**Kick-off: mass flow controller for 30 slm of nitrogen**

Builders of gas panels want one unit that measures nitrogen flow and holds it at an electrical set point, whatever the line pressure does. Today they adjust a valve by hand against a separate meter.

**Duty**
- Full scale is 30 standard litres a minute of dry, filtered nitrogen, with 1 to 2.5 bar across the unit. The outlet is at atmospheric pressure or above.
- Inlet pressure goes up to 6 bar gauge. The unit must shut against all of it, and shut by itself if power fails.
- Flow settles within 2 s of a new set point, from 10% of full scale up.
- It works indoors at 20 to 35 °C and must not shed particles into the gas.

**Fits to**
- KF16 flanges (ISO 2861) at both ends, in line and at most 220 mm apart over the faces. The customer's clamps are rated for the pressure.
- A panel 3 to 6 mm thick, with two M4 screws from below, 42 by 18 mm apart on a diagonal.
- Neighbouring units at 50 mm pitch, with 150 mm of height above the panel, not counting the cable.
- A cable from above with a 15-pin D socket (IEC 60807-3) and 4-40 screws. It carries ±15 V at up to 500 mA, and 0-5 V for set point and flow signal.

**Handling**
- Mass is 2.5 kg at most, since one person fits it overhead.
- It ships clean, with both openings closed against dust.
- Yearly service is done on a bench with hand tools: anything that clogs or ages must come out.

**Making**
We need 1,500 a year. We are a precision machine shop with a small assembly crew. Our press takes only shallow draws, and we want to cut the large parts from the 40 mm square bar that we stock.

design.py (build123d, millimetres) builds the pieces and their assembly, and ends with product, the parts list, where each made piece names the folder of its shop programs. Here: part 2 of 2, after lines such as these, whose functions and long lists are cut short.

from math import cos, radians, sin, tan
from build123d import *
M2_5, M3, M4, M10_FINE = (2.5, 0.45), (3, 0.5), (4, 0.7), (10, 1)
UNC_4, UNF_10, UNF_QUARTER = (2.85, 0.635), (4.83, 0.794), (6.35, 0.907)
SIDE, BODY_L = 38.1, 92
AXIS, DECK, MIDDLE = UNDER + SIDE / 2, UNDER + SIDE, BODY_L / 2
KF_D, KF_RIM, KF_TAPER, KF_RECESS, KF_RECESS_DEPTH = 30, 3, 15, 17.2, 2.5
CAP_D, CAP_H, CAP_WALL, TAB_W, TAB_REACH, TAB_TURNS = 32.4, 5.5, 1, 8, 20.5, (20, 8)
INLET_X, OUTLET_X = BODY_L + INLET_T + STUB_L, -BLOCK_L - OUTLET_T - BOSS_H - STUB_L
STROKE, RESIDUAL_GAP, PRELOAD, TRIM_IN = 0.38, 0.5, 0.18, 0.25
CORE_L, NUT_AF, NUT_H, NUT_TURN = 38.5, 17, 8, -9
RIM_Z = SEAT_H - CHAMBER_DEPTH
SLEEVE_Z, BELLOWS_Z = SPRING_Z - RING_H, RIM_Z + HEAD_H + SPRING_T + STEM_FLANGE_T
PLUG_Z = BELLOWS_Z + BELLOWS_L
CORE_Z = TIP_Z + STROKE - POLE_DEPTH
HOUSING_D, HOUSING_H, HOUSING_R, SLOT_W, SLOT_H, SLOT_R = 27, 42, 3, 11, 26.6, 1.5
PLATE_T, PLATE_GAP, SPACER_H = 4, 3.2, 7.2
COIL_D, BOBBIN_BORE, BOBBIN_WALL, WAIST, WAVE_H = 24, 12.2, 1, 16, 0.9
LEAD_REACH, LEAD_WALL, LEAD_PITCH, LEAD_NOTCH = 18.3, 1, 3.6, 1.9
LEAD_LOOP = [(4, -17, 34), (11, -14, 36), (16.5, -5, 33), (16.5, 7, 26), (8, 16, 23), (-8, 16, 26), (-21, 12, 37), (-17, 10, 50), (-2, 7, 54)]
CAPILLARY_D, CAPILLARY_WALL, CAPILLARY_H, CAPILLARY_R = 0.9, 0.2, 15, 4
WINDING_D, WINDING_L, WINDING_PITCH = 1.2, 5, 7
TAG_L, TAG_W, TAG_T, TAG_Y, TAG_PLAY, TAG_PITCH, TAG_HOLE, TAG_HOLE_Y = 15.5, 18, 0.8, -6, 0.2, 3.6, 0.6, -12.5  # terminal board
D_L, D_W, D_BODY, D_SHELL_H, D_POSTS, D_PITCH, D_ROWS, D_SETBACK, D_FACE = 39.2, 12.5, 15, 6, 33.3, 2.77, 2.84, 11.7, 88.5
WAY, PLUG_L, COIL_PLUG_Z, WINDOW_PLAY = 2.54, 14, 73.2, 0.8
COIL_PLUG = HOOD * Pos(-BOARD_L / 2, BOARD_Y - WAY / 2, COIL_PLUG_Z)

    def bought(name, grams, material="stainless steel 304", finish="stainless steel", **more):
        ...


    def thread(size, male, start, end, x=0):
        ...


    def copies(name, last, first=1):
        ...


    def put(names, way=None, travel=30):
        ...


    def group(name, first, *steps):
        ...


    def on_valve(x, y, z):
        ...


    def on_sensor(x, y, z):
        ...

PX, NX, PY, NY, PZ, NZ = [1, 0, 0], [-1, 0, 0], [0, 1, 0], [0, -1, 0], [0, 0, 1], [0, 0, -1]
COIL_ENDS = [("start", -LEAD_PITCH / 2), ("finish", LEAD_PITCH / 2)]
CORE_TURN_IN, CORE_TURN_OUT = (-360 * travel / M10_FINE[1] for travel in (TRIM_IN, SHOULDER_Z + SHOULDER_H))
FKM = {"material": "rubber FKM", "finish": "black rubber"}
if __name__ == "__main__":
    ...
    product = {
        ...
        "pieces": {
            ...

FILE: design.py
            "Sensor O-ring": {"bought": "ORING 3x1.5", **FKM},
            "Inlet screw": bought("socket cap screw 1/4-28 x 1 in, ASME B18.3", 9, threads=[thread(UNF_QUARTER, True, 0, -25.4)]),
            "Outlet screw": bought("socket cap screw 1/4-28 x 2 in, ASME B18.3", 15, threads=[thread(UNF_QUARTER, True, -25.4, -50.8)]),
            "Plate screw": bought("socket cap screw 10-32 x 5/8 in, ASME B18.3", 3.5, threads=[thread(UNF_10, True, 0, -15.9)]),
            "Retainer screw": bought("countersunk screw ISO 7046 M3 x 6", 0.4, threads=[thread(M3, True, -1.65, -6)]),
            "End washer": bought("high-collar lock washer 1/4 in, ASME B18.21.1", 0.5),
            "Plate washer": bought("lock washer no. 10, ASME B18.21.1", 0.3),
            "Lock nut": bought("hexagon nut DIN 934 M10x1", 11, threads=[thread(M10_FINE, False, 0, NUT_H)]),
            "Wave washer": bought("wave spring washer 15 x 22 x 0.25, for 15 mm shaft, 35 N", 0.39, "spring steel", "bright steel", flexible=True),
            "Mounting screw": {"bought": "ISO4762 M4x25", "finish": "stainless steel"},
            "Spacer screw": {"bought": "ISO4762 M3x10"},
            "Sensor screw": {"bought": "ISO4762 M3x10"},
            "Lid screw": {"bought": "ISO4762 M2.5x20"},
            "Bracket screw": {"bought": "ISO7045 M3x5"},
            "Board screw": {"bought": "ISO7045 M3x5"},
            "Connector screw": {"bought": "ISO7045 M3x8"},
            "Cover screw": {"bought": "ISO7045 M4x6", "finish": "blackened steel"},
            "Standoff": {"bought": "STANDOFF M3x6"},
            "Weld nut": bought("square weld nut DIN 928 M4", 1, "mild steel S235", "bright steel", threads=[thread(M4, False, 0, 3.5)]),
            "D plug": bought("D-sub DA-15 plug, right angle, with 4-40 inserts and metal feet", 12, "steel", "nickel",
                             threads=[thread(UNC_4, False, 0, -6, x) for x in (-D_POSTS / 2, D_POSTS / 2)]),
            "Lock post": bought("round D-sub lock post 4-40", 0.5, "steel", "dark grey steel", threads=[thread(UNC_4, True, 0, -4.5), thread(UNC_4, False, D_SHELL_H, 1.5)]),
            "Coil header": bought("right-angle header, 3 ways at 2.54", 0.3, "PBT-GF30", "black plastic"),
            "Coil plug": bought("crimp housing, 3 ways at 2.54", 0.4, "PA6", "black plastic"),
        },
        "bodies": {  # hub ring and armature clamp the springs' hubs to the stem, so the hubs move with the poppet
            "frame": ["Meter body-1"],
            "poppet": ["Stem-1", "Armature-1", "Hub ring-1", "Valve pad-1"],
            "cartridge": ["Core-1", "Valve sleeve-1", "Sleeve O-ring-1", "Ring plug-1", "Bellows-1", "Guide spring-1", "Flat spring-1", "Retaining ring-1"],
            "lock nut": ["Lock nut-1"],
            "inlet cap": ["Cap-1"],
            "outlet cap": ["Cap-2"],
        },
        "joins": [
            # Wetted joints are laser welded: the stubs in their bores, the ring plug all round through the floor of the sleeve's groove
            ["Flange stub-1", "Inlet block-1", "weld"], ["Flange stub-2", "Outlet plate-1", "weld"],
            ["Core-1", "Valve sleeve-1", "weld"], ["Ring plug-1", "Valve sleeve-1", "weld"], ["Armature-1", "Stem-1", "weld"],
            ["Bellows-1", "Ring plug-1", "weld"],  # a cuff on a spigot; the moving cuff is welded on the stem's spigot too
            *[[s, "Capillary-1", "weld"] for s in copies("Sensor sleeve", 2)], ["Cover front-1", "Cover back-1", "weld"],
            *[[n, "Bracket-1", "weld"] for n in copies("Weld nut", 2)],  # projection welds, before plating
            ["Seat-1", "Valve block-1", "press"],  # against a shoulder
            ["Hub ring-1", "Stem-1", "press"], ["Retaining ring-1", "Valve sleeve-1", "press"],
            *[[s, "Sensor base-1", "press"] for s in copies("Sensor sleeve", 2)],
            *[[s, "Bracket-1", "press"] for s in copies("Standoff", 6)],  # clinched: the sheet flows into their grooves
            ["Valve pad-1", "Stem-1", "overmould"], ["Lead cover-1", "Coil-1", "glue"], ["Terminal board-1", "Sensor base-1", "glue"],
            ["Coil-1", "Bobbin-1", "glue"],  # wound on and impregnated
            *[[w, "Capillary-1", "glue"] for w in copies("Sensor winding", 2)],
            ["D plug-1", "Board-1", "solder"], ["Coil header-1", "Board-1", "solder"],
            ["Coil plug-1", "Coil header-1", "press"],  # its sprung contacts grip the pins, and it pulls off by hand
        ],
        "joints": [
            # The core is set with gas on, which holds it up against the flanks that the lock nut then loads.
            # While the pad is on the seat the poppet stays there, and the springs take up the cartridge's travel
            {"name": "preload", "type": "screw", "on": "frame", "moves": "cartridge", "at": on_valve(0, 0, HOUSING_H), "axis": PZ, "pitch": M10_FINE[1],
             "range": [CORE_TURN_IN, CORE_TURN_OUT], "after": {"lock nut": 180}, "holds_by": ["Lock nut-1", "Solenoid housing-1"]},
            {"name": "lock nut", "type": "screw", "on": "cartridge", "moves": "lock nut", "at": on_valve(0, 0, HOUSING_H), "axis": PZ, "pitch": M10_FINE[1],
             "range": [0, 360 * (CORE_Z + CORE_L - HOUSING_H + 1)], "comes_out": True},  # the coil is unplugged before the nut comes right off
            {"name": "valve", "type": "slide", "on": "cartridge", "moves": "poppet", "at": on_valve(0, 0, RIM_Z), "axis": PZ, "range": [0, STROKE]},
            # Each cap's bead snaps behind the flange's rim
            {"name": "inlet cap", "type": "slide", "on": "frame", "moves": "inlet cap", "at": [INLET_X, 0, AXIS], "axis": PX, "range": [0, 25], "loose": True},
            {"name": "outlet cap", "type": "slide", "on": "frame", "moves": "outlet cap", "at": [OUTLET_X, 0, AXIS], "axis": NX, "range": [0, 25], "loose": True},
        ],
        "stops": [
            {"joint": "valve", "at": 0, "between": ["Valve pad-1", "Seat-1"]},
            {"joint": "valve", "at": STROKE, "between": ["Stem-1", "Core-1"]},
            {"joint": "preload", "at": CORE_TURN_IN, "between": ["Valve sleeve-1", "Valve block-1"]},
            {"joint": "preload", "at": CORE_TURN_OUT, "between": ["Valve sleeve-1", "Cartridge retainer-1"]},
        ],
        "springs": [{"copy": "Bellows-1", "from": ["poppet", on_valve(0, 0, BELLOWS_Z)], "to": ["cartridge", on_valve(0, 0, PLUG_Z)]}],
        "bends": [["Flat spring-1", "Hub ring-1"], ["Guide spring-1", "Stem-1"]],
        "harnesses": [
            *[{"name": f"{name} tails", "after": "Terminal board-1",
               "ends": {"pads": {"board": "Terminal board-1", "ref": ref, "out": PZ},
                        "winding": {"on": copy, "by": "lead", "at": on_sensor(side * WINDING_PITCH / 2, 0, CAPILLARY_H - WINDING_D / 2),
                                    "out": NZ, "row": PX, "pitch": TAG_PITCH}},
               "runs": [["winding", 9, "pads"]],
               "wires": [[net, f"winding.{n}", f"pads.{n}", "AWG50 enamelled", 0.012] for n, net in enumerate(nets, 1)]}
              for name, copy, ref, side, nets in (("Upstream", "Sensor winding-1", "J2", 1, ("MID_UP", "TOP")),
                                                  ("Downstream", "Sensor winding-2", "J1", -1, ("GND", "MID_DOWN")))],
            {"name": "Sensor leads", "after": "Lid screw-1",
             "ends": {"sensor": {"board": "Terminal board-1", "ref": "J3", "out": PZ}, "board": {"board": "Board-1", "ref": "J3", "after": "Board screw-1"}},
             "runs": [["sensor", 55, "board"]],
             "wires": [[net, f"sensor.{n}", f"board.{n}", f"AWG30 {colour} PTFE", 0.012]
                       for n, (net, colour) in enumerate((("GND", "black"), ("MID_DOWN>MID", "white"), ("MID_UP>MID", "white"), ("TOP", "red")), 1)]},
            {"name": "Coil leads", "after": "Plate screw-4",
             "ends": {**{end: {"on": "Coil-1", "by": "solder", "at": on_valve(x, -COIL_D / 2 - 0.7, SPACER_H + 5), "out": [0, -0.4, 1]} for end, x in COIL_ENDS},
                      "plug": {"on": "Coil header-1", "drawn": "Coil plug-1", "by": "Dupont 3", "at": (COIL_PLUG * Pos(-PLUG_L, 0, 0)).position,
                               "out": NX, "row": PZ, "after": "Coil plug-1"}},
             "holds": {f"{end} potting": {"by": "glue", "on": "Lead cover-1", "after": "Lead cover-1", "along": PZ,
                                          "at": on_valve(x, LEAD_WALL + LEAD_NOTCH / 2 - LEAD_REACH, SLOT_H - 3)} for end, x in COIL_ENDS},
             "runs": [[end, 11.5, f"{end} potting", 132, *[on_valve(x, y, z - side / 2) for x, y, z in LEAD_LOOP], "plug"] for end, side in COIL_ENDS],
             "wires": [["+15V", "plug.1", "finish.1", "AWG22 white", 0.33], ["COIL", "plug.3", "start.1", "AWG22 white", 0.33]]},
        ],
        "order": [
            group("inlet fitting", "Inlet block-1", put("Flange stub-1", PX)),
            group("outlet fitting", "Outlet plate-1", put("Flange stub-2", NX)),
            group("block", "Valve block-1", put("Seat-1", PZ, 50)),
            group("tube", "Capillary-1", {"put": copies("Sensor winding", 2), "in_place": "wound"}),
            group("sensor", "Sensor base-1", put(copies("Sensor sleeve", 2), NZ), put("@tube", PZ), put("Terminal board-1", NY),
                  put("Insulation pad-1", NY), put("Insulation pad-2", PY), put("Sensor lid-1", PZ), put(copies("Lid screw", 2), PZ), put(copies("Sensor O-ring", 2), NZ)),
            group("plunger", "Stem-1", put("Valve pad-1", NZ), put("Bellows-1", PZ, 50), put("Ring plug-1", PZ, 35), put("Guide spring-1", PZ), put("Armature-1", PZ)),
            group("coil", "Bobbin-1", {"put": ["Coil-1"], "in_place": "wound"}),
            # Until both springs are clamped, a thin tube in the open sleeve centres the armature, and an anvil backs the stem's tip.
            group("cartridge", "Valve sleeve-1", put("@plunger", NZ, 50), put("Flat spring-1", NZ), put("Retaining ring-1", NZ),
                  put("Hub ring-1", NZ), put("Core-1", PZ), put("Sleeve O-ring-1", PZ, 65)),
            group("bracket", "Bracket-1", put("Weld nut-1", PX, 10), put("Weld nut-2", NX, 10), put(copies("Standoff", 6), PY)),
            group("board", "Board-1", put(["D plug-1", "Coil header-1"], NY)),
            group("cover", "Cover front-1", put("Cover back-1", PY)),
            put("Meter body-1"), put("Bypass-1", PX, 70), put("Bypass ring-1", PX, 40), put("Screen-1", PX), put("Joint O-ring-1", PX), put("@inlet fitting", PX),
            put(copies("End washer", 4), PX), put(copies("Inlet screw", 4), PX, 55),
            put("Joint O-ring-2", NX), put("@block", NX), put("Joint O-ring-3", NX), put("@outlet fitting", NX),
            put(copies("End washer", 8, 5), NX), put(copies("Outlet screw", 4), NX, 85),
            put("@sensor", PZ), put(copies("Sensor screw", 2), PZ),
            put("@cartridge", PZ, 40), put("Cartridge retainer-1", PZ, 60), put(copies("Retainer screw", 2), PZ),
            put("Flux spacer-1", PZ, 60), put("@coil", PZ, 60), put("Wave washer-1", PZ), put("Solenoid housing-1", PZ, 60),
            put("Valve plate-1", PZ, 60), put(copies("Plate washer", 4), PZ, 60), put(copies("Plate screw", 4), PZ, 65),
            put("Lead cover-1", NY), put("Lock nut-1", PZ),
            put("@bracket", PZ), put(copies("Bracket screw", 4), PZ), {"put": ["@board"], "path": [[0, -1.6, 0], [2, 0, 0], [0, 0, 15], [-2, 0, 0], [0, 0, 55]]},
            put(copies("Board screw", 4), NY), put(copies("Connector screw", 2), NY),
            put("@cover", PZ, 105), put("Cover screw-1", NX, 10), put("Cover screw-2", PX, 10), put(copies("Lock post", 2), PZ),
            {"put": ["Coil plug-1"], "path": [[-7.8, 0, 0], [0, 0, 30]]}, put("Panel spacer-1", NZ), put(copies("Spacer screw", 2), NZ),
            put(copies("Mounting screw", 2), NZ), put("Cap-1", PX), put("Cap-2", NX),
        ],
        "show": [
            {"move": {"inlet cap": 25, "outlet cap": 25}, "seconds": 1.5},
            {"move": {"valve": STROKE}, "seconds": 1.5},
            {"move": {"valve": 0.1}, "seconds": 1.5},
            {"move": {"valve": 0}, "seconds": 1.5},
        ],
        "stands": False,
        "mounted": ["Meter body-1"],
        "spec": {
            "mates": [["Flange stub-1", "KF16 flange", [INLET_X, 0, AXIS], PX], ["Flange stub-2", "KF16 flange", [OUTLET_X, 0, AXIS], NX]],
            "size": [INLET_X - OUTLET_X + 2 * CAP_WALL, SIDE, DECK + D_FACE + D_SHELL_H],
            "grams": 2280, "bar": 6.9, "range_c": [15, 40], "volts": 15, "watts": 5.5, "meets": ["N2"],  # the supply is +15 and -15 V
            "wetted": [*copies("Flange stub", 2), *copies("Sensor sleeve", 2), "Inlet block-1", "Screen-1", "Meter body-1", "Bypass-1", "Bypass ring-1", "Capillary-1",
                       "Valve block-1", "Seat-1", "Valve pad-1", "Hub ring-1", "Flat spring-1", "Retaining ring-1", "Stem-1", "Bellows-1",
                       "Ring plug-1", "Armature-1", "Valve sleeve-1", "Core-1", "Outlet plate-1", "Guide spring-1",
                       "Sleeve O-ring-1", *copies("Joint O-ring", 3), *copies("Sensor O-ring", 2)],
            "flows": [{"of": "nitrogen", "bar": 6.9, "in": [INLET_X - KF_RIM, 0, AXIS], "out": [OUTLET_X + KF_RIM, 0, AXIS],
                       "open": {"valve": STROKE}, "shut": {"valve": 0}}],
            "loads": [{"in": "Meter body-1", "bar": 6.9}, {"in": "Valve sleeve-1", "bar": 6.9}],
        },
    }
